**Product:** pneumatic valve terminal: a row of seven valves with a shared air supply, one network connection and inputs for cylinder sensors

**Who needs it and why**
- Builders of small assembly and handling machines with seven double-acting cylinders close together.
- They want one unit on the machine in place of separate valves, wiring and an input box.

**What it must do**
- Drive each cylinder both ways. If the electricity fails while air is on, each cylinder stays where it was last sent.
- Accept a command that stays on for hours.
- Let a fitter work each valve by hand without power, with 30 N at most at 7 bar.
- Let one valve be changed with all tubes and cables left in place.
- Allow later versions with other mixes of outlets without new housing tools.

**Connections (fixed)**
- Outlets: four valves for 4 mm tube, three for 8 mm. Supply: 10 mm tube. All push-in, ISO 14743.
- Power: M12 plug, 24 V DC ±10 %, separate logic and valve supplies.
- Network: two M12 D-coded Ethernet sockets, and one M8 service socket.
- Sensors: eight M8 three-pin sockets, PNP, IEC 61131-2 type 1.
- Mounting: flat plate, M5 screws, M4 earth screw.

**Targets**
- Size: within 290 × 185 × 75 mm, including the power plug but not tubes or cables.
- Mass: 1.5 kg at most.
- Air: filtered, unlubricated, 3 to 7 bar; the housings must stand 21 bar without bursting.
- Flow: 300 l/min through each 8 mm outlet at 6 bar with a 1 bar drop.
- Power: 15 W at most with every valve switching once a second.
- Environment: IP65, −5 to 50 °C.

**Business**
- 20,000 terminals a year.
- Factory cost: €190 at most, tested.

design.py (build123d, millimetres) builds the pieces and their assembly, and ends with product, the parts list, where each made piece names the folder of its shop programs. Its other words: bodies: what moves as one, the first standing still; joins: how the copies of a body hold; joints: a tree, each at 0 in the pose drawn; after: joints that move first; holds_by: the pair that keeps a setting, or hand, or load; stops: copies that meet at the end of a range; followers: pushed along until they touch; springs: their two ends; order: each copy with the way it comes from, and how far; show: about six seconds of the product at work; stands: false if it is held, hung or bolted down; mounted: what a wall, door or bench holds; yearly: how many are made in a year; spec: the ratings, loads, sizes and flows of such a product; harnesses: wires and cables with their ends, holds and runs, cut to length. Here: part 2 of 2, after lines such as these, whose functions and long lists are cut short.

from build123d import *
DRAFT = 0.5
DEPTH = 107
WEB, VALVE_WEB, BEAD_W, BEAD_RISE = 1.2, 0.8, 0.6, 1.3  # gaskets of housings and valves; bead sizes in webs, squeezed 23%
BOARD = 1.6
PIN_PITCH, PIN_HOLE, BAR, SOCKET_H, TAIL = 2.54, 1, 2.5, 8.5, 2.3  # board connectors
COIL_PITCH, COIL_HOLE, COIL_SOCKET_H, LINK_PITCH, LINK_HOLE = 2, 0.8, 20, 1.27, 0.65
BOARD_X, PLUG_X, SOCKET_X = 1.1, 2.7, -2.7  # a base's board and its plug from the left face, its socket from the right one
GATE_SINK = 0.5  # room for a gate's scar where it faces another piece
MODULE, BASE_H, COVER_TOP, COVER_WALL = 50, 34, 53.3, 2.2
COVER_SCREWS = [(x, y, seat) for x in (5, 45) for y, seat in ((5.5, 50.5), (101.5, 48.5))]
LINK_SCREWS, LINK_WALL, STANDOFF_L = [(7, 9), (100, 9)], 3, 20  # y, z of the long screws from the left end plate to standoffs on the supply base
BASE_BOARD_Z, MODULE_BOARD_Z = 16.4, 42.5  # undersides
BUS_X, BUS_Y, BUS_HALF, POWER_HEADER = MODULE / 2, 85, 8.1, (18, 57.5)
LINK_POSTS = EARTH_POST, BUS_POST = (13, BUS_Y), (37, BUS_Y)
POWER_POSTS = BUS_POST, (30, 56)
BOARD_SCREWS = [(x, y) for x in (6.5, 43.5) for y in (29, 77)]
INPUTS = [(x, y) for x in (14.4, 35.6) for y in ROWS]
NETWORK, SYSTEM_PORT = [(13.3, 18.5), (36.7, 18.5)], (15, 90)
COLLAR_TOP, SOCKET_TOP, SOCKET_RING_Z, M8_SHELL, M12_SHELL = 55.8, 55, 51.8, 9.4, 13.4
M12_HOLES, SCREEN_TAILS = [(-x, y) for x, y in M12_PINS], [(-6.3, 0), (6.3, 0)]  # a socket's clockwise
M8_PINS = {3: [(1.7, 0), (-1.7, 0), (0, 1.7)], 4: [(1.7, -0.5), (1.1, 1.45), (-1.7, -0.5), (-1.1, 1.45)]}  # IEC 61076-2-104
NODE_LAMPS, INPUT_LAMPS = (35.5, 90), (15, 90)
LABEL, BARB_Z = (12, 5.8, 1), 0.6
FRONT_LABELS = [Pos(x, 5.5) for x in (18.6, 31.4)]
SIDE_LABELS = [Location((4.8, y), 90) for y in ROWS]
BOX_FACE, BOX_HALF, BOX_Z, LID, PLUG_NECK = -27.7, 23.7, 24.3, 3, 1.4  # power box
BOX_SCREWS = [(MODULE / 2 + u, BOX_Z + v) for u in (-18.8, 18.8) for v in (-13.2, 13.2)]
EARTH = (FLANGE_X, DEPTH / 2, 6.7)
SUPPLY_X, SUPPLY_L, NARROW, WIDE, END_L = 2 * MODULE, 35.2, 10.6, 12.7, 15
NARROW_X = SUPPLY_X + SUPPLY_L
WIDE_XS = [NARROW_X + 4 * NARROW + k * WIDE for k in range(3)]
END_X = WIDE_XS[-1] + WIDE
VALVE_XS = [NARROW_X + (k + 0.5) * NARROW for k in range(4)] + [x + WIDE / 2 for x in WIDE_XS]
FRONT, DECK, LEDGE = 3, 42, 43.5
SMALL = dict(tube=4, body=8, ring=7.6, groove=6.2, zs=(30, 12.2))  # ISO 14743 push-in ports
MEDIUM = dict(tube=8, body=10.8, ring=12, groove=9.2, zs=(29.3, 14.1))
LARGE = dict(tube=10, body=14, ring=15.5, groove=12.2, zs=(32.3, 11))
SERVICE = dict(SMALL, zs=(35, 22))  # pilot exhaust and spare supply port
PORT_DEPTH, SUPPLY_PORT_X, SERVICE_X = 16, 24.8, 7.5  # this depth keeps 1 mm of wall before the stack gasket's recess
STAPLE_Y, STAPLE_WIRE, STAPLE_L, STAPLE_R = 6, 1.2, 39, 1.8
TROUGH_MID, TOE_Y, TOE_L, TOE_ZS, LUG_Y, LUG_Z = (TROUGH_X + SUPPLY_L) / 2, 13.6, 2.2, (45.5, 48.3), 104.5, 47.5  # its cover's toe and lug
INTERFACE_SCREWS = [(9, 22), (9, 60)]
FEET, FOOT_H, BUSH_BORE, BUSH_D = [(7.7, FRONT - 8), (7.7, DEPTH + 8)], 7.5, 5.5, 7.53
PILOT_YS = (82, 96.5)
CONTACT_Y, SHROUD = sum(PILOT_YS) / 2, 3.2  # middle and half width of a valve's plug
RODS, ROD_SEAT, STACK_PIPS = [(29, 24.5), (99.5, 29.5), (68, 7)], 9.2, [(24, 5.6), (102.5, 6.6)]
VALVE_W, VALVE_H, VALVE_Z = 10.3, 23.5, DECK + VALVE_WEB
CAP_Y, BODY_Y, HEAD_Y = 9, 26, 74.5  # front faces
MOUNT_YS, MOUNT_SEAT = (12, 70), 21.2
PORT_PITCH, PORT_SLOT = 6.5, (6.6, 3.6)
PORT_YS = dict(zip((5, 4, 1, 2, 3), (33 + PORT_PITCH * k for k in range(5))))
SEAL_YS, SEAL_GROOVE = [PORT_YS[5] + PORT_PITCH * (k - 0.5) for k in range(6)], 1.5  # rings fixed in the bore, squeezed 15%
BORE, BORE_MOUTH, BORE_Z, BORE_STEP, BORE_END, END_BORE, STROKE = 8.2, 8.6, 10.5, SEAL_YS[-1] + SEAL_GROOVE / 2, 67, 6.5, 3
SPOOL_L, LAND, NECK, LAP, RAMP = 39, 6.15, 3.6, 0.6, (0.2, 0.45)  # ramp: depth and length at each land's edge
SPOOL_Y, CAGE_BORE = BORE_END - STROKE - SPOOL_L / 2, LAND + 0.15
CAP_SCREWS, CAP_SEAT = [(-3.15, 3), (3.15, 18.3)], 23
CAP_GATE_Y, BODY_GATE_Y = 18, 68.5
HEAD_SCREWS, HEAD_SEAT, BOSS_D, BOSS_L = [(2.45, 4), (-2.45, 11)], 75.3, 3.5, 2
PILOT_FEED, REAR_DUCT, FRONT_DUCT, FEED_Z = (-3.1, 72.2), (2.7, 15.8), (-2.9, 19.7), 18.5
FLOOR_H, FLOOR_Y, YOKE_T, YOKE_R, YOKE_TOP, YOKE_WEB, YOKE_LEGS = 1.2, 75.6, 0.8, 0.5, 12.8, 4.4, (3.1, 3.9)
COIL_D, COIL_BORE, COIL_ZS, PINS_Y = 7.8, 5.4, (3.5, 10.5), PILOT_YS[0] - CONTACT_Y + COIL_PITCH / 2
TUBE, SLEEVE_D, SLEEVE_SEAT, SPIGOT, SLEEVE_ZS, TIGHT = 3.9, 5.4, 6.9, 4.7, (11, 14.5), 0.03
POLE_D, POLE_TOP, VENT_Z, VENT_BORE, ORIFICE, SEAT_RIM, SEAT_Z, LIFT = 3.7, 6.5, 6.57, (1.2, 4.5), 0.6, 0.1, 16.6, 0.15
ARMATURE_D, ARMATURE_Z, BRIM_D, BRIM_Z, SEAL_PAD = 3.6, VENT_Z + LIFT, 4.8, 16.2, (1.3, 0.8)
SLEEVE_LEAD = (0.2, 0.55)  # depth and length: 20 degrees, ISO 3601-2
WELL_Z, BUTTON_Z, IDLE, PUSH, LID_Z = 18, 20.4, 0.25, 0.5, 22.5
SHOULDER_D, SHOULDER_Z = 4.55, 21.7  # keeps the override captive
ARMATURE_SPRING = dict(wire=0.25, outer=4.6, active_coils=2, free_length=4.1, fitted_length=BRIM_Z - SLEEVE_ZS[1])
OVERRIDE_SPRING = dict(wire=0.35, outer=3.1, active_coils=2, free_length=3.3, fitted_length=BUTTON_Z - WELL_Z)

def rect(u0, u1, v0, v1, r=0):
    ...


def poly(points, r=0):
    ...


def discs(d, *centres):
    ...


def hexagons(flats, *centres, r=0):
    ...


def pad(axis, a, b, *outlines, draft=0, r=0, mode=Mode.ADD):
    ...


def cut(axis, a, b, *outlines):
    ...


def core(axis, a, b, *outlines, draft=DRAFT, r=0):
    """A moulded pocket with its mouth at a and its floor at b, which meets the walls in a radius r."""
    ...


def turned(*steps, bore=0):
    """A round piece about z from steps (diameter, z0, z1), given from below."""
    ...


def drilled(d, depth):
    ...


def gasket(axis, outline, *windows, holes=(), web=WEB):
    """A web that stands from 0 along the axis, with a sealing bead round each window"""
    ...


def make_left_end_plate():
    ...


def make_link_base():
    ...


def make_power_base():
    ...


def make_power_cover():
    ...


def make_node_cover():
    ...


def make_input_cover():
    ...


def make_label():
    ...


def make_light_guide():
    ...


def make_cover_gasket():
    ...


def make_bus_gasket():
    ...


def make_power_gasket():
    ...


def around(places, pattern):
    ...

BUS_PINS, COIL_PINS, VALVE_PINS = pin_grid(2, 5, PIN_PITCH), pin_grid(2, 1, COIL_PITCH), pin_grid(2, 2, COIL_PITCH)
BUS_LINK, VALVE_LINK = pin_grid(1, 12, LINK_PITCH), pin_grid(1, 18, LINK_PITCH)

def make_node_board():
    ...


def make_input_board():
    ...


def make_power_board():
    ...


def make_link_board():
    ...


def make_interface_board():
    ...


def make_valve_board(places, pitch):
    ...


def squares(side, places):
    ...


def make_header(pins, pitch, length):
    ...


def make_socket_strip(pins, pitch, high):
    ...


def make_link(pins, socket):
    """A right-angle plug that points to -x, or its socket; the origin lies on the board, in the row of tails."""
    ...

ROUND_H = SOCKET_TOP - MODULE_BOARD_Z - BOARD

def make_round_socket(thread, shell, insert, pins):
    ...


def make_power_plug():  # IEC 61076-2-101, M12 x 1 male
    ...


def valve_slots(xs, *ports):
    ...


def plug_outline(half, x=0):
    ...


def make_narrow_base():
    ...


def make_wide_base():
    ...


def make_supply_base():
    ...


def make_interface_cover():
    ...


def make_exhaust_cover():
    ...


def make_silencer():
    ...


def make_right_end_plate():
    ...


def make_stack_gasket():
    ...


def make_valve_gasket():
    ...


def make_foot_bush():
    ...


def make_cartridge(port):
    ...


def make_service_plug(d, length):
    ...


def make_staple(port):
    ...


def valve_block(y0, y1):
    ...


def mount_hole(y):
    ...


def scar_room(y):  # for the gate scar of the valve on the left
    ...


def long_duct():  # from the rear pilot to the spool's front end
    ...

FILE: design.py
def keyhole(d):  # from that duct down to the bore
    return discs(d, (0, BORE_Z)) + rect(-0.8, 0.4, BORE_Z, 19.5, 0.5)


def joint_channels():
    """In the body's rear face: pilot air up to the head, and the front pilot's outlet down to the spool's rear end"""
    x, z = REAR_DUCT
    return (poly([(-3.7, 6.7), (0.9, 6.7), (0.9, FEED_Z), (-0.1, FEED_Z), (-0.1, 8), (-3.7, 8)], 0.3) + discs(1.7, (0, FEED_Z)),
            rect(x - 0.7, x + 0.7, BORE_Z - 0.8, z + 0.8, 0.6))


def cap_outline(inset=0):
    return rect(-5.2 + 2 * inset, 5.2 - 2 * inset, 5.3 + inset, 22 - inset)


def joint_outline(inset=0):
    return rect(-4.4 + inset, 4.4 - inset, 1.5 + inset, 22 - inset, 1)


def valve_body_moulding():
    with BuildPart() as body:
        valve_block(BODY_Y, HEAD_Y)
        chamfer(body.edges().group_by(Axis.Z)[-1], 0.25)
        mount_hole(MOUNT_YS[1])
        core("Z", 0, BORE_Z - 1, *valve_slots([0], *PORT_YS))
        core("Z", 0, 4.8, rect(-3.3, 3.3, 62.8, 66.8, 0.8), rect(-0.8, 3.3, 27.5, 29.7, 0.8))
        core("Z", 0, 8, discs(1.4, PILOT_FEED))
        core("Y", BODY_Y, BORE_STEP - 0.3, discs(BORE - 0.4, (0, BORE_Z)))
        core("Y", BORE_STEP - 0.3, BORE_END, discs(END_BORE, (0, BORE_Z)))
        core("Y", BODY_Y, 65.5, long_duct())
        core("Y", BODY_Y, BODY_Y + 4.5, discs(1.3, *CAP_SCREWS), draft=0)
        core("Y", HEAD_Y, HEAD_Y - VALVE_WEB, joint_outline(), draft=0)
        core("Y", HEAD_Y, HEAD_Y - BOSS_L, discs(BOSS_D + 0.15, *HEAD_SCREWS), *joint_channels(), draft=0)
        core("Y", HEAD_Y, HEAD_SEAT - 7.5, discs(1.3, *HEAD_SCREWS), draft=0)
        core("Y", HEAD_Y, BORE_END - 1, discs(1.3, (REAR_DUCT[0], BORE_Z)))
        core("Y", HEAD_Y, 64, discs(1.6, FRONT_DUCT))
        core("X", VALVE_W / 2, 2.2, rect(33, 66.5, 15.8, 21.5, 1))
        scar_room(BODY_GATE_Y)
    return body.part


def make_valve_body():
    with BuildPart() as body:
        add(valve_body_moulding())
        add(Pos(0, 0, BORE_Z) * Rot(X=-90) * turned((BORE_MOUTH, BODY_Y), (BORE, BODY_Y + 0.35, BORE_STEP)), mode=Mode.SUBTRACT)
    return body.part


def make_seal_cage():
    """Pressed into the bore over each port. Its lips keep the rings in their grooves and guide the spool"""
    end = (PORT_PITCH - SEAL_GROOVE) / 2
    half = [(BORE + 0.08, end - 0.15), (BORE - 0.1, end), (CAGE_BORE + 0.8, end), (CAGE_BORE + 0.3, end + 0.25)]
    with BuildPart() as cage:
        add(turned(*[(d, -z) for d, z in half[::-1]], *half, bore=CAGE_BORE))
        cut("Z", 0.9 - end, end - 0.9, rect(1, 5, -5, 5), rect(-5, -1, -5, 5))
    return cage.part


def make_valve_cap():
    with BuildPart() as cap:
        valve_block(CAP_Y, BODY_Y)
        chamfer(cap.edges().group_by(Axis.Z)[-1], 0.25)
        mount_hole(MOUNT_YS[0])
        scar_room(CAP_GATE_Y)
        core("Y", BODY_Y, BODY_Y - VALVE_WEB, cap_outline(), draft=0)
        pad("Y", BODY_Y - VALVE_WEB, SEAL_YS[0] - SEAL_GROOVE / 2, discs(BORE - 0.06, (0, BORE_Z)))  # this spigot locates the cap and shuts the first ring in
        core("Y", SEAL_YS[0], SPOOL_Y - SPOOL_L / 2, keyhole(END_BORE), draft=0)  # its floor stops the spool
        core("Y", BODY_Y, CAP_SEAT - 0.5, discs(1.9, *CAP_SCREWS))
        rows = [2 + 2.85 * k for k in range(7)]
        for s, slots, notch in ((-1, rows[2:], rows[:2]), (1, rows[:-2], rows[-2:])):  # screw and driver pass through the notch
            core("X", s * VALVE_W / 2, s * 0.8, rect(14.6, CAP_SEAT, 1, VALVE_H - 2, 0.4))
            core("Y", CAP_Y, CAP_Y + 1, *[rect(s * 0.6, s * 4.2, z - 0.95, z + 0.95) for z in rows], draft=0)
            core("Y", CAP_Y + 1, 15, *[rect(s * 2, s * 4.2, z - 0.95, z + 0.95) for z in slots])
            core("Y", CAP_Y, 15, rect(s * 1.55, s * 6, notch[0] - 0.95, notch[1] + 0.95))
    return cap.part


def lid_key(play=0):
    return rect(-2 + play, 3.6 - play, 85.6 + play, 92.9 - play, 0.8)


def rear_window():  # lets the screwdriver in; the floor's wedge shuts it
    return poly([(-4.4, FLOOR_H), (4.4, FLOOR_H), (4, YOKE_TOP), (-4, YOKE_TOP)])


def make_pilot_head():
    pilots, rear = [(0, y) for y in PILOT_YS], PILOT_YS[1]
    with BuildPart() as head:
        valve_block(HEAD_Y, DEPTH)
        cut("Z", LID_Z, VALVE_H, rect(-6, 6, HEAD_Y + 1.5, DEPTH))
        cut("Z", 0, FLOOR_H, rect(-6, 6, FLOOR_Y, DEPTH))
        pad("Y", HEAD_Y, HEAD_Y - BOSS_L, discs(BOSS_D, *HEAD_SCREWS))  # these bosses locate the head in the body
        core("Z", 0, YOKE_TOP, rect(-4.15, 4.15, FLOOR_Y + 1, DEPTH - 1.5))
        core("Z", YOKE_TOP, YOKE_TOP + 0.55, discs(SLEEVE_SEAT + 0.6, *pilots), draft=30)
        core("Z", YOKE_TOP, SLEEVE_ZS[1], discs(SLEEVE_SEAT, *pilots), draft=0)
        core("Z", YOKE_TOP, SEAT_Z + 0.4, discs(5.9, *pilots), rect(-3.6, 3.6, 87, 91.5, 0.8), discs(6.8, pilots[1]) & rect(-4, -2, rear - 1.3, rear + 1.3))
        core("Z", YOKE_TOP, LID_Z - 1.5, rect(-3.6, 3.6, 101.5, 105.2, 0.8))
        pad("Z", SEAT_Z + 0.4, SEAT_Z, discs(ORIFICE + 2 * (SEAT_RIM + 0.4), *pilots), draft=45)  # supply seats
        core("Z", LID_Z, LID_Z - 0.5, discs(5.15, *pilots), draft=26)
        core("Z", LID_Z, BUTTON_Z - 0.4, discs(4.7, *pilots), draft=0)
        core("Z", LID_Z, WELL_Z, discs(3.4, *pilots), draft=0)
        core("Z", WELL_Z, SEAT_Z, discs(ORIFICE + 0.7, *pilots), draft=14)
        core("Z", LID_Z, LID_Z - 1.8, lid_key(), draft=0)
        core("Z", LID_Z, 19.5, rect(-4.25, -3.15, 76.9, rear + 1.2, 0.4), draft=0)  # outlet of the rear pilot
        core("Z", 19.5, 15.5, rect(-4.25, -3.15, rear - 1.2, rear + 1.2, 0.4))
        core("Y", HEAD_Y - BOSS_L, HEAD_SEAT, discs(1.8, *HEAD_SCREWS), draft=0)
        core("Y", HEAD_Y, rear + 0.5, discs(1.7, (0, FEED_Z)))
        core("Y", HEAD_Y, PILOT_YS[0] - 0.5, discs(1.4, REAR_DUCT))
        core("Y", HEAD_Y, 78.8, discs(1.6, FRONT_DUCT))
        core("Y", DEPTH, DEPTH - 1.7, rear_window(), draft=0)
        core("Y", FLOOR_Y + 1.2, HEAD_SEAT, discs(3.1, *HEAD_SCREWS), draft=0)
    return head.part


def make_head_lid():
    with BuildPart() as lid:
        pad("Z", LID_Z, VALVE_H, rect(-VALVE_W / 2, VALVE_W / 2, HEAD_Y + 1.5, DEPTH))
        chamfer(lid.edges().group_by(Axis.Z)[-1].filter_by(Axis.Y), 0.25)
        pad("X", -6, 6, rect(HEAD_Y - 5, DEPTH + 0.6, 0, VALVE_H, 2), mode=Mode.INTERSECT)  # rounds its rear edge
        pad("Z", LID_Z, LID_Z - 0.6, lid_key(0.03))
        core("Z", VALVE_H, LID_Z, discs(3.4, *[(0, y) for y in PILOT_YS]), draft=0)
    return lid.part


def make_head_floor():
    """Welded under the head's walls until it bears on the yokes. Its shroud traps the pin strips and finds the socket ahead of the pins"""
    shelf = FLOOR_H - BAR
    with BuildPart() as floor:
        pad("Z", 0, FLOOR_H, rect(-VALVE_W / 2, VALVE_W / 2, FLOOR_Y, DEPTH))
        pad("Y", DEPTH, DEPTH - 1.6, rear_window())
        cut("X", -5, 5, poly([(DEPTH - 1.6, FLOOR_H), (DEPTH - 1.35, YOKE_TOP), (DEPTH - 1.6, YOKE_TOP)]))
        pad("Z", FLOOR_H, FLOOR_H + 0.6, rect(-4.12, 4.12, 102.5, DEPTH - 1))
        pad("Z", 0, -9.8, plug_outline(SHROUD), draft=DRAFT)
        core("Z", -9.8, shelf - 0.8, plug_outline(COIL_PITCH + 0.2))
        core("Z", -9.8, -9.1, *squares(2 * COIL_PITCH + 1.2, [(0, CONTACT_Y)]), draft=35)
        core("Z", FLOOR_H, shelf, plug_outline(COIL_PITCH + 0.15), draft=0)
        core("Z", shelf, shelf - 0.8, discs(1, *around([(0, CONTACT_Y)], VALVE_PINS)), draft=0)
        core("Z", FLOOR_H, 0, discs(POLE_D + 1, *[(0, y) for y in PILOT_YS]), draft=0)
    return floor.part


def make_cap_gasket():
    return gasket("Y", cap_outline(0.05), keyhole(BORE_MOUTH) + long_duct(), holes=[discs(1.8, *CAP_SCREWS)], web=VALVE_WEB)


def make_joint_gasket():
    return gasket("Y", joint_outline(0.05), *joint_channels(), discs(1.6, FRONT_DUCT),
                  holes=[rect(x - 1.85 - (x < 0), x + 1.85 + (x > 0), z - 1.85, z + 1.85, 1.8) for x, z in HEAD_SCREWS], web=VALVE_WEB)


def spool_lands():
    """z0, z1 of the three lands, ramps included: at either stop, a land laps each ring that is to seal."""
    lap, end = LAP + RAMP[1], SPOOL_L / 2 - 0.5
    middle, outer = SPOOL_Y - SEAL_YS[2] + lap, SEAL_YS[4] - SPOOL_Y - lap
    return [(-end, -outer), (-middle, middle), (outer, end)]


def make_spool():
    """Its ends are the pistons: 8.9 N at 3 bar, against 5.4 N of friction in four greased rings."""
    edge, ramp = LAND - 2 * RAMP[0], RAMP[1]
    lands = [step for a, b in spool_lands() for step in ((NECK, a), (edge, a), (LAND, a + ramp, b - ramp), (edge, b), (NECK, b))]
    return turned((NECK, -SPOOL_L / 2), *lands, (NECK, SPOOL_L / 2))


def make_bobbin():
    """Four flats in its bore guide the armature clear of the steel, and the vent air passes between them. The terminals stay below the winding."""
    low, high, flats = FLOOR_H + YOKE_T, YOKE_TOP - YOKE_T, POLE_D + 0.05
    with BuildPart() as bobbin:
        add(turned((COIL_D, low, COIL_ZS[0]), (COIL_BORE, *COIL_ZS), (COIL_D, COIL_ZS[1], high)))
        pad("X", -2, 2, poly([(PINS_Y - 0.9, FLOOR_H), (-3.3, FLOOR_H), (-3.3, low), (-3, low), (-3, 3.2), (-5, 3.2), (-5, 2.4), (PINS_Y - 0.9, 2.4)]))
        core("Z", low, SLEEVE_ZS[0], discs(TUBE, (0, 0)) & squares(flats, [(0, 0)])[0], draft=0)
        core("Z", high, SLEEVE_ZS[0] - 0.1, discs(SPIGOT + 0.1, (0, 0)), draft=0)
        for face, floor, d in ((low, low + 0.8, POLE_D), (high, high - 0.8, SPIGOT)):  # seats of the rings on pole and sleeve
            core("Z", face, floor, discs(d + 0.92, (0, 0)), draft=0)
        core("Z", FLOOR_H, 2.4, discs(0.65, *around([(0, PINS_Y)], COIL_PINS)), draft=0)
    return bobbin.part


def make_coil():
    with BuildPart() as coil:
        add(turned((COIL_D, *COIL_ZS), bore=COIL_BORE))
        pad("Y", -3, PINS_Y - 0.25, *squares(0.2, [(x, COIL_ZS[0] + 0.1) for x, _ in COIL_PINS]))  # its two ends, skeined, run to the terminals
    return coil.part


def make_yoke():
    with BuildPart() as yoke:
        outside = rect(-9, YOKE_WEB + YOKE_T, FLOOR_H, YOKE_TOP, YOKE_R + YOKE_T)
        pad("X", -COIL_D / 2, COIL_D / 2, outside - rect(-10, YOKE_WEB, FLOOR_H + YOKE_T, YOKE_TOP - YOKE_T, YOKE_R))
        for z, leg, d in zip((FLOOR_H, YOKE_TOP - YOKE_T), YOKE_LEGS, (POLE_D, SPIGOT)):
            cut("Z", z - 1, z + 2, rect(-5, 5, -10, -leg), discs(d, (0, 0)))
    return yoke.part


POLE = [(POLE_D + 0.8, 0, FLOOR_H), (POLE_D + TIGHT, FLOOR_H, POLE_TOP - 0.4), (POLE_D - 0.2, POLE_TOP),
        (ORIFICE + 2 * (SEAT_RIM + VENT_Z - POLE_TOP), POLE_TOP), (ORIFICE + 2 * SEAT_RIM, VENT_Z)]
SLEEVE = [(SPIGOT - 0.2, SLEEVE_ZS[0]), (SPIGOT + TIGHT, SLEEVE_ZS[0] + 0.3, YOKE_TOP), (SLEEVE_SEAT - 0.1, YOKE_TOP, YOKE_TOP + 0.4),
          (SLEEVE_D, YOKE_TOP + 0.4, SLEEVE_ZS[1] - SLEEVE_LEAD[1]), (SLEEVE_D - 2 * SLEEVE_LEAD[0], SLEEVE_ZS[1])]
ARMATURE = [(ARMATURE_D, ARMATURE_Z, BRIM_Z), (BRIM_D, BRIM_Z, SEAT_Z)]
SEAL_PADS = Pos(0, 0, SEAT_Z) * Rot(X=180), Pos(0, 0, ARMATURE_Z)


def make_pole():
    """Pressed into the yoke up to its shoulder. Its vent seat is a narrow crown, so that pressure can't hold the armature down."""
    with BuildPart() as pole:
        add(turned(*POLE, bore=ORIFICE))
        add(drilled(*VENT_BORE), mode=Mode.SUBTRACT)
    return pole.part


def make_flux_sleeve():
    return turned(*SLEEVE, bore=TUBE)


def make_armature():
    """Graded by length and matched to its head, for the lift. Its non-magnetic nickel keeps it from clinging to the pole."""
    with BuildPart() as armature:
        add(turned(*ARMATURE))
        add([at * make_armature_seal() for at in SEAL_PADS], mode=Mode.SUBTRACT)
    return armature.part


def make_armature_seal():
    return drilled(*SEAL_PAD)


def make_override():
    """Its point reaches through the supply seat and pushes the armature off it; the armature's rubber takes the last 0.1 mm."""
    with BuildPart() as pin:
        add(turned((0.4, SEAT_Z + IDLE), (0.9, WELL_Z + PUSH), (2.3, WELL_Z + PUSH, BUTTON_Z), (3.1, BUTTON_Z, SHOULDER_Z), (SHOULDER_D, SHOULDER_Z, LID_Z), (3.2, LID_Z, VALVE_H)))
        cut("Z", SHOULDER_Z, LID_Z, rect(SHOULDER_D / 2 - GATE_SINK, 3, -3, 3))  # this flat keeps the gate's scar off the bore
    return pin.part


def make_spring(spring):
    return turned((spring["outer"], 0, spring["fitted_length"]), bore=spring["outer"] - 2 * spring["wire"])


# ---------------------------------------------------------------- standard parts
def make_o_ring(bore, cord=1):
    with BuildPart() as ring:
        Torus((bore + cord) / 2, cord / 2)
    return ring.part


def make_pan_screw(d, length, head, high):
    with BuildPart() as screw:
        add(turned((d, -length, 0), (head, 0, high)))
        fillet(screw.edges().sort_by(Axis.Z)[-1], high / 2)
        cut("Z", high / 2, high, rect(-d / 2, d / 2, -d / 9, d / 9), rect(-d / 9, d / 9, -d / 2, d / 2))
    return screw.part


def make_cap_screw(d, length, head):
    with BuildPart() as screw:
        add(turned((d, -length, 0), (head, 0, d)))
        with BuildSketch(Plane.XY.offset(d)):
            RegularPolygon(0.375 * d, 6, major_radius=False)
        extrude(amount=-0.55 * d, mode=Mode.SUBTRACT)
    return screw.part


def make_standoff(d, length, flats, thread):
    with BuildPart() as standoff:
        pad("Z", 0, length, hexagons(flats, (0, 0)))
        pad("Z", -thread, 0, discs(d, (0, 0)))
        cut("Z", length - thread, length, discs(d, (0, 0)))
    return standoff.part


def make_insert(d, length):
    return turned((d + 1, -length, 0), bore=d)


TO_LEFT, TO_RIGHT, TO_FRONT, TO_REAR, DOWN = Rot(Y=-90), Rot(Y=90), Rot(X=90), Rot(X=-90), Rot(X=180)  # where a piece's +z points
MODULES = NODE, INPUT = Pos(0, 0, 0), Pos(MODULE, 0, 0)
SUPPLY, END = Pos(SUPPLY_X, 0, 0), Pos(END_X, 0, 0)
VALVES = [Pos(x, 0, VALVE_Z) for x in VALVE_XS]
PILOTS = [valve * Location((0, y), turn) for valve in VALVES for y, turn in zip(PILOT_YS, (180, 0))]
BASE_XS, ON_BOARD = [NARROW_X, *WIDE_XS], BASE_BOARD_Z + BOARD

if __name__ == "__main__":
    label, light_guide, cover_gasket, bus_gasket = make_label(), make_light_guide(), make_cover_gasket(), make_bus_gasket()
    m12_socket, m8_socket = make_round_socket(12, M12_SHELL, 8, M12_HOLES), make_round_socket(8, M8_SHELL, 5.4, M8_PINS[3])
    bus_socket, stacker = make_socket_strip(BUS_PINS, PIN_PITCH, SOCKET_H), make_header(BUS_PINS, PIN_PITCH, 19.5)
    coil_socket, coil_pins, wide_board = make_socket_strip(VALVE_PINS, COIL_PITCH, COIL_SOCKET_H), make_header(COIL_PINS, COIL_PITCH, 8), make_valve_board(1, WIDE)
    bus_plug, bus_link, valve_plug, valve_link = (make_link(pins, socket) for pins in (BUS_LINK, VALVE_LINK) for socket in (False, True))
    wide_base, stack_gasket, valve_gasket, foot_bush = make_wide_base(), make_stack_gasket(), make_valve_gasket(), make_foot_bush()
    small_port, medium_port, large_port = (make_cartridge(port) for port in (SMALL, MEDIUM, LARGE))
    small_staple, medium_staple = make_staple(SMALL), make_staple(MEDIUM)
    body, cap, head, lid, floor = make_valve_body(), make_valve_cap(), make_pilot_head(), make_head_lid(), make_head_floor()
    cap_gasket, joint_gasket, spool, bobbin, coil, yoke = make_cap_gasket(), make_joint_gasket(), make_spool(), make_bobbin(), make_coil(), make_yoke()
    pole, sleeve, armature, armature_seal, override = make_pole(), make_flux_sleeve(), make_armature(), make_armature_seal(), make_override()
    armature_spring, override_spring = make_spring(ARMATURE_SPRING), make_spring(OVERRIDE_SPRING)
    sleeve_ring, override_ring, network_ring, socket_ring = (make_o_ring(bore) for bore in (5, 3, 13, 9))
    seal_cage, spool_ring, pole_ring, spigot_ring = make_seal_cage(), make_o_ring(6, 1.2), make_o_ring(3.5, 0.6), make_o_ring(4.5, 0.6)
    m2_washer, m4_washer = turned((4.5, 0, 0.3), bore=2.2), turned((9, 0, 0.8), bore=4.3)
    valve_screw, cover_screw, tie_rod = make_cap_screw(2, 25, 3.8), make_pan_screw(3, 20, 5.6, 2.4), make_cap_screw(4, 100, 7)
    link_screw, link_standoff = make_cap_screw(4, 90, 7), make_standoff(4, STANDOFF_L, 7, 8)
    end_screw, board_screw, housing_screw = make_pan_screw(1.6, 7, 3, 1.3), make_pan_screw(2.2, 6.5, 4.2, 1.8), make_pan_screw(2.9, 9.5, 5.5, 2.4)
    m2_insert, m3_insert, m4_insert = make_insert(2, 4), make_insert(3, 6), make_insert(4, 8)
    assembly = Compound(children=[
        SUPPLY * make_supply_base(),  # Supply base-1
        SUPPLY * make_interface_cover(),  # Interface cover-1
        SUPPLY * make_exhaust_cover(),  # Exhaust cover-1
        SUPPLY * make_silencer(),  # Silencer-1
        Pos(NARROW_X, 0, 0) * make_narrow_base(),  # Narrow base-1
        *[Pos(x, 0, 0) * wide_base for x in WIDE_XS],  # Wide base
        END * make_right_end_plate(),  # Right end plate-1
        *[Pos(x - WEB, 0, 0) * stack_gasket for x in (*BASE_XS, END_X)],  # Stack gasket
        *[END * Pos(ROD_SEAT, *at) * TO_RIGHT * m4_washer for at in RODS],  # Rod washer
        *[END * Pos(ROD_SEAT + 0.8, *at) * TO_RIGHT * tie_rod for at in RODS],  # Tie rod
        *[Pos(NARROW_X - WEB, *at) * TO_RIGHT * m4_insert for at in RODS],  # Rod insert
        *[at * Pos(foot) * foot_bush for at in (SUPPLY, END) for foot in FEET],  # Foot bush
        SUPPLY * Pos(TROUGH_MID, LUG_Y, LUG_Z) * TO_REAR * m3_insert,  # Exhaust insert-1
        SUPPLY * Pos(TROUGH_MID, DEPTH - 0.03, LUG_Z) * TO_REAR * make_pan_screw(3, 8, 5.6, 2.4),  # Exhaust screw-1
        *[Pos(x, FRONT, z) * TO_REAR * small_port for x in VALVE_XS[:4] for z in SMALL["zs"]],  # Small cartridge
        *[Pos(x, FRONT, z) * TO_REAR * medium_port for x in VALVE_XS[4:] for z in MEDIUM["zs"]],  # Medium cartridge
        *[SUPPLY * Pos(SUPPLY_PORT_X, FRONT, z) * TO_REAR * large_port for z in LARGE["zs"]],  # Large cartridge
        END * Pos(SERVICE_X, FRONT, SERVICE["zs"][0]) * TO_REAR * make_service_plug(9.5, 8),  # Pilot silencer-1
        END * Pos(SERVICE_X, FRONT, SERVICE["zs"][1]) * TO_REAR * make_service_plug(10.5, 3),  # Blanking plug-1
        *[Pos(x, STAPLE_Y, LEDGE) * small_staple for x in (*VALVE_XS[:4], END_X + SERVICE_X)],  # Small staple
        *[Pos(x, STAPLE_Y, LEDGE) * medium_staple for x in VALVE_XS[4:]],  # Medium staple
        SUPPLY * Pos(SUPPLY_PORT_X, STAPLE_Y, LEDGE) * make_staple(LARGE),  # Large staple-1
        *[at * Pos(0, y, 0) * m2_insert for at in VALVES for y in MOUNT_YS],  # Valve insert
        *[at * Pos(0, 0, -VALVE_WEB) * valve_gasket for at in VALVES],  # Valve gasket
        *[at * body for at in VALVES],  # Valve body
        *[at * cap for at in VALVES],  # Valve cap
        *[at * head for at in VALVES],  # Pilot head
        *[at * lid for at in VALVES],  # Head lid
        *[at * floor for at in VALVES],  # Head floor
        *[at * Pos(0, BODY_Y - VALVE_WEB, 0) * cap_gasket for at in VALVES],  # Cap gasket
        *[at * Pos(0, HEAD_Y - VALVE_WEB, 0) * joint_gasket for at in VALVES],  # Joint gasket
        *[at * Pos(x, CAP_SEAT, z) * TO_FRONT * end_screw for at in VALVES for x, z in CAP_SCREWS],  # Cap screw
        *[at * Pos(x, HEAD_SEAT, z) * TO_REAR * end_screw for at in VALVES for x, z in HEAD_SCREWS],  # Head screw
        *[at * Pos(0, y, MOUNT_SEAT) * m2_washer for at in VALVES for y in MOUNT_YS],  # Valve washer
        *[at * Pos(0, y, MOUNT_SEAT + 0.3) * valve_screw for at in VALVES for y in MOUNT_YS],  # Valve screw
        *[at * Pos(0, SPOOL_Y, BORE_Z) * TO_REAR * spool for at in VALVES],  # Spool
        *[at * Pos(0, y, BORE_Z) * TO_REAR * spool_ring for at in VALVES for y in SEAL_YS],  # Spool ring
        *[at * Pos(0, y, BORE_Z) * TO_REAR * seal_cage for at in VALVES for y in PORT_YS.values()],  # Seal cage
        *[at * bobbin for at in PILOTS],  # Bobbin
        *[at * coil for at in PILOTS],  # Coil
        *[at * Pos(0, PINS_Y, FLOOR_H) * coil_pins for at in PILOTS],  # Coil pins
        *[at * Pos(0, 0, FLOOR_H + YOKE_T + 0.4) * pole_ring for at in PILOTS],  # Pole ring
        *[at * Pos(0, 0, YOKE_TOP - YOKE_T - 0.4) * spigot_ring for at in PILOTS],  # Spigot ring
        *[at * yoke for at in PILOTS],  # Yoke
        *[at * pole for at in PILOTS],  # Pole
        *[at * sleeve for at in PILOTS],  # Flux sleeve
        *[at * Pos(0, 0, YOKE_TOP + 0.9) * sleeve_ring for at in PILOTS],  # Sleeve ring
        *[at * armature for at in PILOTS],  # Armature
        *[at * end * armature_seal for at in PILOTS for end in SEAL_PADS],  # Armature seal
        *[at * Pos(0, 0, SLEEVE_ZS[1]) * armature_spring for at in PILOTS],  # Armature spring
        *[at * override for at in PILOTS],  # Override
        *[at * Pos(0, 0, BUTTON_Z + 0.8) * override_ring for at in PILOTS],  # Override ring
        *[at * Pos(0, 0, WELL_Z) * override_spring for at in PILOTS],  # Override spring
        NODE * make_left_end_plate(),  # Left end plate-1
        Pos(EARTH) * m4_washer,  # Earth washer-1
        Pos(EARTH) * Pos(0, 0, 0.8) * make_pan_screw(4, 6, 8, 3.1),  # Earth screw-1
        NODE * make_power_base(),  # Power base-1
        INPUT * make_link_base(),  # Link base-1
        *[Pos(k * MODULE, 0, 0) * bus_gasket for k in range(3)],  # Bus gasket
        *[SUPPLY * Pos(0, *at) * TO_LEFT * m4_insert for at in LINK_SCREWS],  # Link insert
        *[SUPPLY * Pos(0, *at) * TO_LEFT * Rot(Z=30) * link_standoff for at in LINK_SCREWS],  # Link standoff
        *[Pos(-LINK_WALL, *at) * TO_LEFT * link_screw for at in LINK_SCREWS],  # Link screw
        Pos(0, BOX_FACE, 0) * make_power_gasket(),  # Power gasket-1
        Pos(0, BOX_FACE, 0) * make_power_cover(),  # Power cover-1
        Pos(MODULE / 2, BOX_FACE - LID, BOX_Z) * TO_FRONT * make_power_plug(),  # Power plug-1
        Pos(MODULE / 2, BOX_FACE - LID + PLUG_NECK / 2, BOX_Z) * TO_FRONT * make_o_ring(11),  # Plug ring-1
        *[Pos(x, BOX_FACE - 1.3, z) * TO_FRONT * housing_screw for x, z in BOX_SCREWS],  # Power screw
        *[SUPPLY * Pos(*at, DECK - 2.5) * DOWN * housing_screw for at in INTERFACE_SCREWS],  # Interface screw
        *[at * Pos(*post, ON_BOARD) * housing_screw for at, posts in zip(MODULES, (POWER_POSTS, LINK_POSTS)) for post in posts],  # Backplane screw
        Pos(*EARTH_POST, ON_BOARD) * make_pan_screw(3, 6, 5.6, 2.4),  # Bonding screw-1
        NODE * make_node_cover(),  # Node cover-1
        INPUT * make_input_cover(),  # Input cover-1
        *[at * Pos(0, 0, BASE_H - WEB) * cover_gasket for at in MODULES],  # Cover gasket
        *[at * Pos(x, y, BASE_H) * m3_insert for at in MODULES for x, y, _ in COVER_SCREWS],  # Cover insert
        *[at * Pos(place) * cover_screw for at in MODULES for place in COVER_SCREWS],  # Cover screw
        *[at * Pos(0, 0, COVER_TOP - LABEL[2]) * label for at in FRONT_LABELS + [INPUT * p for p in FRONT_LABELS + SIDE_LABELS]],  # Label
        *[at * Pos(*place, MODULE_BOARD_Z + 3.1) * light_guide for at, place in zip(MODULES, (NODE_LAMPS, INPUT_LAMPS))],  # Light guide
        NODE * Pos(0, 0, MODULE_BOARD_Z) * make_node_board(),  # Node board-1
        INPUT * Pos(0, 0, MODULE_BOARD_Z) * make_input_board(),  # Input board-1
        NODE * Pos(0, 0, BASE_BOARD_Z) * make_power_board(),  # Power board-1
        INPUT * Pos(0, 0, BASE_BOARD_Z) * make_link_board(),  # Link board-1
        SUPPLY * Pos(0, 0, BASE_BOARD_Z) * make_interface_board(),  # Interface board-1
        Pos(NARROW_X, 0, BASE_BOARD_Z) * make_valve_board(4, NARROW),  # Narrow board-1
        *[Pos(x, 0, BASE_BOARD_Z) * wide_board for x in WIDE_XS],  # Wide board
        *[at * Pos(*place, MODULE_BOARD_Z) * DOWN * board_screw for at in MODULES for place in BOARD_SCREWS],  # Board screw
        *[NODE * Pos(*at, MODULE_BOARD_Z + BOARD) * m12_socket for at in NETWORK],  # Network socket
        NODE * Pos(*SYSTEM_PORT, MODULE_BOARD_Z + BOARD) * make_round_socket(8, M8_SHELL, 5.4, M8_PINS[4]),  # System socket-1
        *[INPUT * Pos(*at, MODULE_BOARD_Z + BOARD) * m8_socket for at in INPUTS],  # Sensor socket
        *[NODE * Pos(*at, SOCKET_RING_Z) * network_ring for at in NETWORK],  # Network ring
        *[at * Pos(0, 0, SOCKET_RING_Z) * socket_ring for at in [NODE * Pos(SYSTEM_PORT)] + [INPUT * Pos(p) for p in INPUTS]],  # Socket ring
        *[at * Pos(BUS_X, BUS_Y, ON_BOARD) * bus_socket for at in MODULES],  # Bus socket
        *[at * Pos(BUS_X, BUS_Y, MODULE_BOARD_Z) * stacker for at in MODULES],  # Module header
        *[at * Pos(PLUG_X, BUS_Y, ON_BOARD) * bus_plug for at in (INPUT, SUPPLY)],  # Bus link plug
        *[at * Pos(SOCKET_X, BUS_Y, ON_BOARD) * bus_link for at in (INPUT, SUPPLY)],  # Bus link socket
        *[Pos(x + PLUG_X, CONTACT_Y, ON_BOARD) * valve_plug for x in BASE_XS],  # Valve link plug
        *[Pos(x + SOCKET_X, CONTACT_Y, ON_BOARD) * valve_link for x in (*BASE_XS, END_X)],  # Valve link socket
        *[Pos(x, CONTACT_Y, ON_BOARD) * coil_socket for x in VALVE_XS],  # Coil socket
    ])


# ---------------------------------------------------------------- product
def made(material, finish, *names, **more):
    return {name: {"folder": name.lower().replace(" ", "_"), "material": material, "finish": finish, **more} for name in names}


def bought(what, material, finish, grams, **more):
    return {"bought": what, "material": material, "finish": finish, "grams": grams, **more}


def thread(male, d, z0, z1, pitch=1):
    return {"male": male, "d": d, "pitch": pitch, "from": [0, 0, z0], "to": [0, 0, z1]}


def copies(name, last, first=1):
    return [f"{name}-{k}" for k in range(first, last + 1)]


def put(names, way=None, travel=40, **more):
    return {"put": [names] if isinstance(names, str) else names, **({"from": way, "travel": travel} if way else {}), **more}


ABOVE, BELOW, LEFT, RIGHT, AHEAD, BEHIND = [0, 0, 1], [0, 0, -1], [-1, 0, 0], [1, 0, 0], [0, -1, 0], [0, 1, 0]
GREY, BLACK, BLUE = "#d4d5d6 plastic", "#262628 plastic", "#2b9be0 plastic"
VALVE_NUMBERS, PILOT_NUMBERS = range(1, len(VALVES) + 1), range(1, len(PILOTS) + 1)
BASE_OF = ["Narrow base-1"] * 4 + copies("Wide base", 3)
BOARD_PARTS = {"Power board-1": ["Bus socket-1", "Bus link socket-1"], "Link board-1": ["Bus socket-2", "Bus link plug-1", "Bus link socket-2"],
               "Interface board-1": ["Bus link plug-2", "Valve link socket-1"],
               "Narrow board-1": ["Valve link plug-1", "Valve link socket-2", *copies("Coil socket", 4)],
               **{f"Wide board-{n}": [f"Valve link plug-{n + 1}", f"Valve link socket-{n + 2}", f"Coil socket-{n + 4}"] for n in (1, 2, 3)}}

def on_pilot(n, z):
    return list(PILOTS[n - 1].position + (0, 0, z))


def pair(name, n):
    return copies(name, 2 * n, 2 * n - 1)


def board_steps(name, **way):
    return [{"group": name.lower(), "steps": [put(name), *[put(part, ABOVE, 25) for part in BOARD_PARTS[name]]]}, put(f"@{name.lower()}", **way)]


def base_steps(n, base):
    inserts = [c for k, c in enumerate(copies("Valve insert", 14)) if BASE_OF[k // 2] == base]
    return [{"group": f"base {n}", "steps": [put(base), put(inserts, ABOVE), *board_steps(base.replace("base", "board"), way=RIGHT, travel=50)]},
            put(f"Stack gasket-{n}", RIGHT), put(f"@base {n}", RIGHT)]


def solenoid_steps(n):  # the seals are vulcanised in the armature
    upper, lower = pair("Armature seal", n)
    return [put(f"Bobbin-{n}"), put(f"Coil pins-{n}", BELOW, 5), put(f"Coil-{n}", in_place="wound"), put(f"Pole ring-{n}", BELOW, 15), put(f"Spigot ring-{n}", ABOVE, 5),
            put(f"Yoke-{n}", AHEAD if n % 2 else BEHIND, 12), put(f"Pole-{n}", BELOW, 18), put(f"Flux sleeve-{n}", ABOVE, 5),
            put(f"Sleeve ring-{n}", ABOVE, 5), put(f"Armature spring-{n}", ABOVE, 5),
            {"group": f"armature {n}", "steps": [put(f"Armature-{n}"), put(upper, ABOVE, 3), put(lower, BELOW, 3)]}, put(f"@armature {n}", ABOVE, 12)]


def valve_steps(n):
    rings, cages = copies("Spool ring", 6 * n, 6 * n - 5), copies("Seal cage", 5 * n, 5 * n - 4)
    stack = [f"Spool-{n}", *[copy for both in zip(rings, cages) for copy in both], rings[-1]]
    steps = [put(f"Valve body-{n}"), *[put(copy, AHEAD, 45) for copy in stack[::-1]],
             put(f"Cap gasket-{n}", AHEAD, 5), put(f"Valve cap-{n}", AHEAD, 8), put(pair("Cap screw", n), AHEAD),
             put(f"Joint gasket-{n}", BEHIND, 5), put(f"Pilot head-{n}", BEHIND, 5), put(pair("Head screw", n), BEHIND, 45)]
    for k in (2 * n - 1, 2 * n):
        steps += [{"group": f"solenoid {k}", "steps": solenoid_steps(k)}, put(f"@solenoid {k}", BELOW, 30), put(f"Override spring-{k}", ABOVE, 8),
                  {"group": f"override {k}", "steps": [put(f"Override-{k}"), put(f"Override ring-{k}", BELOW, 8)]}, put(f"@override {k}", ABOVE, 8)]
    return steps + [put(f"Head floor-{n}", BELOW, 25), put(f"Head lid-{n}", ABOVE, 5)]


def module_steps(name, n, sockets, rings, labels):
    steps = [put(f"{name} board-1"), put(sockets, ABOVE, 10), put(f"Module header-{n}", BELOW, 10), put(rings, ABOVE, 10)]
    return [{"group": name, "steps": [put(f"{name} cover-1"), put(labels, ABOVE, 10), put(f"Light guide-{n}", BELOW),
                                      {"group": f"{name} board", "steps": steps}, put(f"@{name} board", BELOW),
                                      put(copies("Board screw", 4 * n, 4 * n - 3), BELOW)]}, put(f"@{name}", ABOVE, 50)]


CARTRIDGES = {"Small": SMALL, "Medium": MEDIUM, "Large": LARGE}
NODE_SOCKETS, INPUT_SOCKETS = copies("Network socket", 2) + ["System socket-1"], copies("Sensor socket", 8)

product = {
    "name": "Pneumatic valve terminal with bus node and input module",
    "yearly": 20000,
    "pieces": {
        **made("PA6-GF30", BLACK, "Supply base", "Narrow base", "Wide base", "Power base", "Link base"),
        **made("PA6-GF30", GREY, "Right end plate", "Interface cover", "Exhaust cover", "Node cover", "Input cover", "Valve body", "Valve cap"),
        **made("aluminium A380", "#cfd0d1 paint", "Left end plate"),
        **made("aluminium A380", "#dcdddd paint", "Power cover",
               threads=[{"male": False, "d": 12, "pitch": 1, "from": [MODULE / 2, PLUG_NECK - LID, BOX_Z], "to": [MODULE / 2, 3, BOX_Z]}]),
        **made("rubber NBR", "black rubber", "Stack gasket", "Valve gasket", "Cap gasket", "Joint gasket", "Bus gasket", "Cover gasket", "Power gasket", "Armature seal"),
        **made("stainless steel 304", "stainless steel", "Small staple", "Medium staple", "Large staple", flexible=True),
        **made("stainless steel 304", "stainless steel", "Armature spring", "Override spring"),
        **made("stainless steel 430", "stainless steel", "Pole", "Flux sleeve", "Armature"),
        **made("aluminium 6061-T6", "aluminium", "Spool", "Foot bush"),
        **made("steel DC01", "zinc steel", "Yoke"),
        **made("copper winding", "copper", "Coil"),
        **made("PBT-GF30", BLACK, "Bobbin", "Pilot head", "Head lid", "Head floor"),
        **made("acetal (POM)", "white plastic", "Seal cage"),
        **made("acetal (POM)", BLUE, "Override"),
        **made("PA6", "white plastic", "Label"),
        **made("PC", "clear", "Light guide"),
        **made("FR4", "green", "Node board", "Input board", "Power board", "Link board", "Interface board", "Narrow board", "Wide board"),
        **{f"{name} cartridge": bought(f"push-in cartridge with seal, {port['tube']} mm tube, 10 bar", "acetal (POM)", BLUE, port["tube"] / 2)
           for name, port in CARTRIDGES.items()},
        "Silencer": bought("porous polyethylene silencer plate 76 x 14 x 3", "HDPE", "white plastic", 2),
        "Pilot silencer": bought("porous polyethylene silencer cartridge 8 mm", "HDPE", "#c4c4c4 plastic", 1),
        "Blanking plug": bought("blanking cartridge 8 mm with seal, 10 bar", "acetal (POM)", BLUE, 1.5),
        "Power plug": bought("M12 panel plug with leads, 4 pins, pin 4 on the shell, front mount, 60 V, 4 A", "brass, nickel plated", "nickel", 12, inside="black plastic",
                             threads=[thread(True, 12, 13.5, -7)]),
        "Network socket": bought("M12 board socket D, 4 pins, screened, sealed, 4 A", "brass, black nickel plated", "blackened steel", 7, threads=[thread(False, 12, ROUND_H, 2)]),
        "System socket": bought("M8 board socket, 4 pins, sealed, 3 A", "PA6", "black plastic", 2, threads=[thread(False, 8, ROUND_H, 2)]),
        "Sensor socket": bought("M8 board socket A, 3 pins, sealed, 3 A", "PA6", "black plastic", 2, threads=[thread(False, 8, ROUND_H, 2)]),
        "Bus socket": bought("board-to-board socket, 10 ways, 2.54 mm, 3 A", "PBT-GF30", "black plastic", 0.5),
        "Coil socket": bought("raised board socket, 2 x 2 ways, 2 mm, 20 mm high, 2 A", "PBT-GF30", "black plastic", 0.6),
        "Module header": bought("board stacker, 10 ways, 2.54 mm, pins 19.5 mm, 3 A", "brass", "gold", 1.2),
        **{f"{name} link {half}": bought(f"right-angle board-to-board {half}, {len(pins)} ways, 1.27 mm, 1 A", "PBT-GF30", "black plastic", 0.4)
           for name, pins in (("Bus", BUS_LINK), ("Valve", VALVE_LINK)) for half in ("plug", "socket")},
        "Coil pins": bought("terminal pin strip, 2 ways, 2 mm, pins 8 mm, 2 A", "brass", "gold", 0.08),
        "Valve washer": bought("small washer ISO 7092 M2, 2.2 x 4.5 x 0.3", "stainless steel 304", "stainless steel", 0.03),
        "Link standoff": bought("male-female hexagon standoff M4 x 20 + 8, 7 across flats, brass", "brass", "brass", 7.2,
                                threads=[thread(True, 4, -1, -8, 0.7), thread(False, 4, STANDOFF_L, STANDOFF_L - 8, 0.7)]),
        "Link screw": {"bought": "ISO4762 M4x90", "finish": "blackened steel"},
        "Valve screw": {"bought": "ISO4762 M2x25", "finish": "zinc steel"},
        **{name: {"bought": size} for name, size in {
            "Tie rod": "ISO4762 M4x100", "Cover screw": "ISO7045 M3x20", "Earth screw": "ISO7045 M4x6",
            "Earth washer": "ISO7089 M4", "Cap screw": "TAPPING 1.6x7", "Head screw": "TAPPING 1.6x7", "Board screw": "TAPPING 2.2x6.5",
            "Power screw": "TAPPING 2.9x9.5", "Interface screw": "TAPPING 2.9x9.5", "Backplane screw": "TAPPING 2.9x9.5",
            "Rod washer": "ISO7089 M4", "Exhaust screw": "ISO7045 M3x8", "Exhaust insert": "INSERT M3x6", "Bonding screw": "ISO7045 M3x6",
            "Rod insert": "INSERT M4x8", "Link insert": "INSERT M4x8", "Cover insert": "INSERT M3x6", "Valve insert": "INSERT M2x4",
            "Spool ring": "ORING 6x1.2", "Sleeve ring": "ORING 5x1", "Override ring": "ORING 3x1", "Pole ring": "ORING 3.5x0.6", "Spigot ring": "ORING 4.5x0.6",
            "Plug ring": "ORING 11x1", "Network ring": "ORING 13x1", "Socket ring": "ORING 9x1"}.items()},
    },
    "bodies": {
        "frame": ["Supply base-1"],
        **{f"spool {n}": [f"Spool-{n}"] for n in VALVE_NUMBERS},
        **{f"armature {n}": [f"Armature-{n}", *pair("Armature seal", n)] for n in PILOT_NUMBERS},
        **{f"override {n}": [f"Override-{n}", f"Override ring-{n}"] for n in PILOT_NUMBERS},
    },
    "joins": [
        *[[c, "Supply base-1", "press"] for c in copies("Rod insert", 3) + copies("Link insert", 2) + copies("Large cartridge", 2) + pair("Foot bush", 1) + ["Exhaust insert-1"]],
        *[[c, "Power base-1", "press"] for c in copies("Cover insert", 4)],
        *[[c, "Link base-1", "press"] for c in copies("Cover insert", 8, 5)],
        *[[c, "Right end plate-1", "press"] for c in ("Pilot silencer-1", "Blanking plug-1", *pair("Foot bush", 2))],
        *[[c, BASE_OF[k // 2], "press"] for k, c in enumerate(copies("Small cartridge", 8) + copies("Medium cartridge", 6))],
        *[[c, BASE_OF[k // 2], "press"] for k, c in enumerate(copies("Valve insert", 14))],
        *[[f"{size} staple-{n}", f"{size} cartridge-{2 * n}", "clamp"] for size, count in (("Small", 4), ("Medium", 3), ("Large", 1)) for n in range(1, count + 1)],
        ["Small staple-5", "Blanking plug-1", "clamp"],  # each staple grips the upper cartridge of its pair too
        *[[f"{name}-{n}", f"Pilot head-{n}", "weld"] for n in VALVE_NUMBERS for name in ("Head lid", "Head floor")],
        *[[f"{a}-{n}", f"{b}-{n}", how] for n in PILOT_NUMBERS for a, b, how in (
            ("Pole", "Yoke", "press"), ("Flux sleeve", "Yoke", "press"), ("Coil pins", "Bobbin", "press"), ("Coil", "Coil pins", "solder"))],
        *[[c, f"Armature-{n}", "overmould"] for n in PILOT_NUMBERS for c in pair("Armature seal", n)],
        *[[c, f"Valve body-{n}", "press"] for n in VALVE_NUMBERS for c in copies("Seal cage", 5 * n, 5 * n - 4)],
        *[[c, "Node cover-1", "press"] for c in copies("Label", 2)], ["Light guide-1", "Node cover-1", "glue"],
        *[[c, "Input cover-1", "press"] for c in copies("Label", 8, 3)], ["Light guide-2", "Input cover-1", "glue"],
        *[[c, "Node board-1", "solder"] for c in NODE_SOCKETS + ["Module header-1"]],
        *[[c, "Input board-1", "solder"] for c in INPUT_SOCKETS + ["Module header-2"]],
        *[[c, name, "solder"] for name, parts in BOARD_PARTS.items() for c in parts],
    ],
    "joints": [
        *[{"name": f"spool {n}", "type": "slide", "on": "frame", "moves": f"spool {n}", "at": [x, SPOOL_Y, VALVE_Z + BORE_Z], "axis": BEHIND,
           "range": [0, STROKE], "holds_by": [f"Spool ring-{6 * n}", f"Spool-{n}"]} for n, x in zip(VALVE_NUMBERS, VALVE_XS)],
        *[{"name": f"{name} {n}", "type": "slide", "on": "frame", "moves": f"{name} {n}", "at": on_pilot(n, z), "axis": BELOW, "range": [0, travel]}
          for n in PILOT_NUMBERS for name, z, travel in (("override", BUTTON_Z, PUSH), ("armature", YOKE_TOP, LIFT))],
    ],
    "stops": [
        *[{"joint": f"spool {n}", "at": at, "between": [f"Spool-{n}", f"{name}-{n}"]} for n in VALVE_NUMBERS for at, name in ((0, "Valve cap"), (STROKE, "Valve body"))],
        *[stop for n in PILOT_NUMBERS for stop in (
            {"joint": f"override {n}", "at": 0, "between": [f"Override-{n}", f"Head lid-{(n + 1) // 2}"]},
            {"joint": f"override {n}", "at": PUSH, "between": [f"Override-{n}", f"Pilot head-{(n + 1) // 2}"]},
            {"joint": f"armature {n}", "at": 0, "between": [f"Armature seal-{2 * n - 1}", f"Pilot head-{(n + 1) // 2}"]},
            {"joint": f"armature {n}", "at": LIFT, "between": [f"Armature seal-{2 * n}", f"Pole-{n}"]})],
    ],
    "followers": [{"joint": f"armature {n}", "between": [f"Armature seal-{2 * n - 1}", f"Override-{n}"], "toward": -1} for n in PILOT_NUMBERS],
    "springs": [{"copy": f"{name.title()} spring-{n}", "from": ["frame", on_pilot(n, low)], "to": [f"{name} {n}", on_pilot(n, high)]}
                for n in PILOT_NUMBERS for name, low, high in (("override", WELL_Z, BUTTON_Z), ("armature", SLEEVE_ZS[1], BRIM_Z))],
    "order": [
        put("Supply base-1"), put(copies("Rod insert", 3), RIGHT), put(copies("Link insert", 2), LEFT), put("Exhaust insert-1", BEHIND), put(pair("Foot bush", 1), ABOVE, 60),
        put("Interface cover-1", ABOVE), put(copies("Interface screw", 2), BELOW, 60), *board_steps("Interface board-1", way=RIGHT, travel=50),
        *[step for n, base in enumerate(BASE_OF[3:], 1) for step in base_steps(n, base)],
        {"group": "end plate", "steps": [put("Right end plate-1"), put(pair("Foot bush", 2), ABOVE, 70)]}, put("Stack gasket-5", RIGHT), put("@end plate", RIGHT),
        put(copies("Rod washer", 3), RIGHT), put(copies("Tie rod", 3), RIGHT, 110), put(copies("Link standoff", 2), LEFT),
        *[step for n, name, path in ((2, "Link", [[0, 0, 1.2], [60, 0, 0]]), (1, "Power", [[-4.8, 0, 0], [0, 0, 40]])) for step in (
            {"group": f"link {n}", "steps": [put(f"{name} base-1"), put(copies("Cover insert", 4 * n, 4 * n - 3), ABOVE),
                                             *board_steps(f"{name} board-1", path=path), put(pair("Backplane screw", n), ABOVE, 50)]},
            put(f"Bus gasket-{n + 1}", LEFT), put(f"@link {n}", LEFT))],
        put("Bus gasket-1", LEFT), put("Left end plate-1", LEFT), put(copies("Link screw", 2), LEFT, 125),
        put("Bonding screw-1", ABOVE, 50), put("Earth washer-1", ABOVE, 60), put("Earth screw-1", ABOVE, 60),
        put(copies("Small cartridge", 8) + copies("Medium cartridge", 6) + copies("Large cartridge", 2) + ["Pilot silencer-1", "Blanking plug-1"], AHEAD),
        put(copies("Small staple", 5) + copies("Medium staple", 3) + ["Large staple-1"], ABOVE, 60),
        put(copies("Valve gasket", 7), ABOVE),
        *[step for n in VALVE_NUMBERS for step in ({"group": f"valve {n}", "steps": valve_steps(n)}, put(f"@valve {n}", ABOVE))],
        put(copies("Valve washer", 14), ABOVE), put(copies("Valve screw", 14), ABOVE),
        put("Silencer-1", ABOVE), put("Exhaust cover-1", path=[[0, TOE_L, 0], [0, 0, 40]]), put("Exhaust screw-1", BEHIND),
        put("Power gasket-1", AHEAD), put("Power cover-1", AHEAD), put(copies("Power screw", 4), AHEAD),
        {"group": "plug", "steps": [put("Power plug-1"), put("Plug ring-1", in_place="opened")]}, put("@plug", AHEAD),
        put(copies("Cover gasket", 2), ABOVE),
        *module_steps("Node", 1, NODE_SOCKETS, copies("Network ring", 2) + ["Socket ring-1"], copies("Label", 2)),
        *module_steps("Input", 2, INPUT_SOCKETS, copies("Socket ring", 9, 2), copies("Label", 8, 3)),
        put(copies("Cover screw", 8), ABOVE),
    ],
    "show": [{"move": move, "seconds": seconds} for first, to in ((2, STROKE), (1, 0)) for move, seconds in (
        ({f"override {n}": PUSH for n in PILOT_NUMBERS[first - 1::2]}, 0.8),
        ({f"spool {n}": to for n in VALVE_NUMBERS}, 1.4),
        ({f"override {n}": 0 for n in PILOT_NUMBERS[first - 1::2]}, 0.8))],
    "harnesses": [{
        "name": "Power leads", "after": "@plug",
        "ends": {"plug": {"on": "Power plug-1", "by": "lead", "at": [MODULE / 2, BOX_FACE - LID + 7, BOX_Z], "out": BEHIND, "row": RIGHT, "pitch": 2},
                 "bus": {"board": "Power board-1", "ref": "J1"}},
        "runs": [["plug", 95, [MODULE / 2, 15, BOX_Z], [POWER_HEADER[0], POWER_HEADER[1] - 12, BASE_H], "bus"]],
        "wires": [[net, f"plug.{pin}", f"bus.{pin}", f"AWG24 {colour}", 1.5]
                  for pin, (net, colour) in enumerate((("LOGIC_IN", "brown"), ("VALVES_IN", "white"), ("GND", "blue"), ("FE", "black")), 1)]}],
    "spec": {
        "size": [261, 165, 66], "grams": 1250, "volts": 24, "watts": 12, "ip": 65,
        "mates": [["Power plug-1", "M12 male"], ["Network socket-1", "M12 female"], ["Network socket-2", "M12 female"],
                  *[[f"{name} cartridge-{n}", f"push-in {port['tube']}"] for name, port in CARTRIDGES.items() for n in (1, 2)]],
        "flows": [{"of": "air", "bar": 6, "in": [SUPPLY_X + SUPPLY_PORT_X, FRONT, LARGE["zs"][1]], "out": [VALVE_XS[0], FRONT, z],
                   "open": {"spool 1": at}, "shut": {"spool 1": STROKE - at}} for z, at in zip(SMALL["zs"], (STROKE, 0))],
        "loads": [{"in": copy, "bar": 7} for copy in ("Valve body-1", "Narrow base-1", "Supply base-1")],
    },
    "stands": False,
    "mounted": ["Left end plate-1", "Supply base-1", "Right end plate-1"],
}
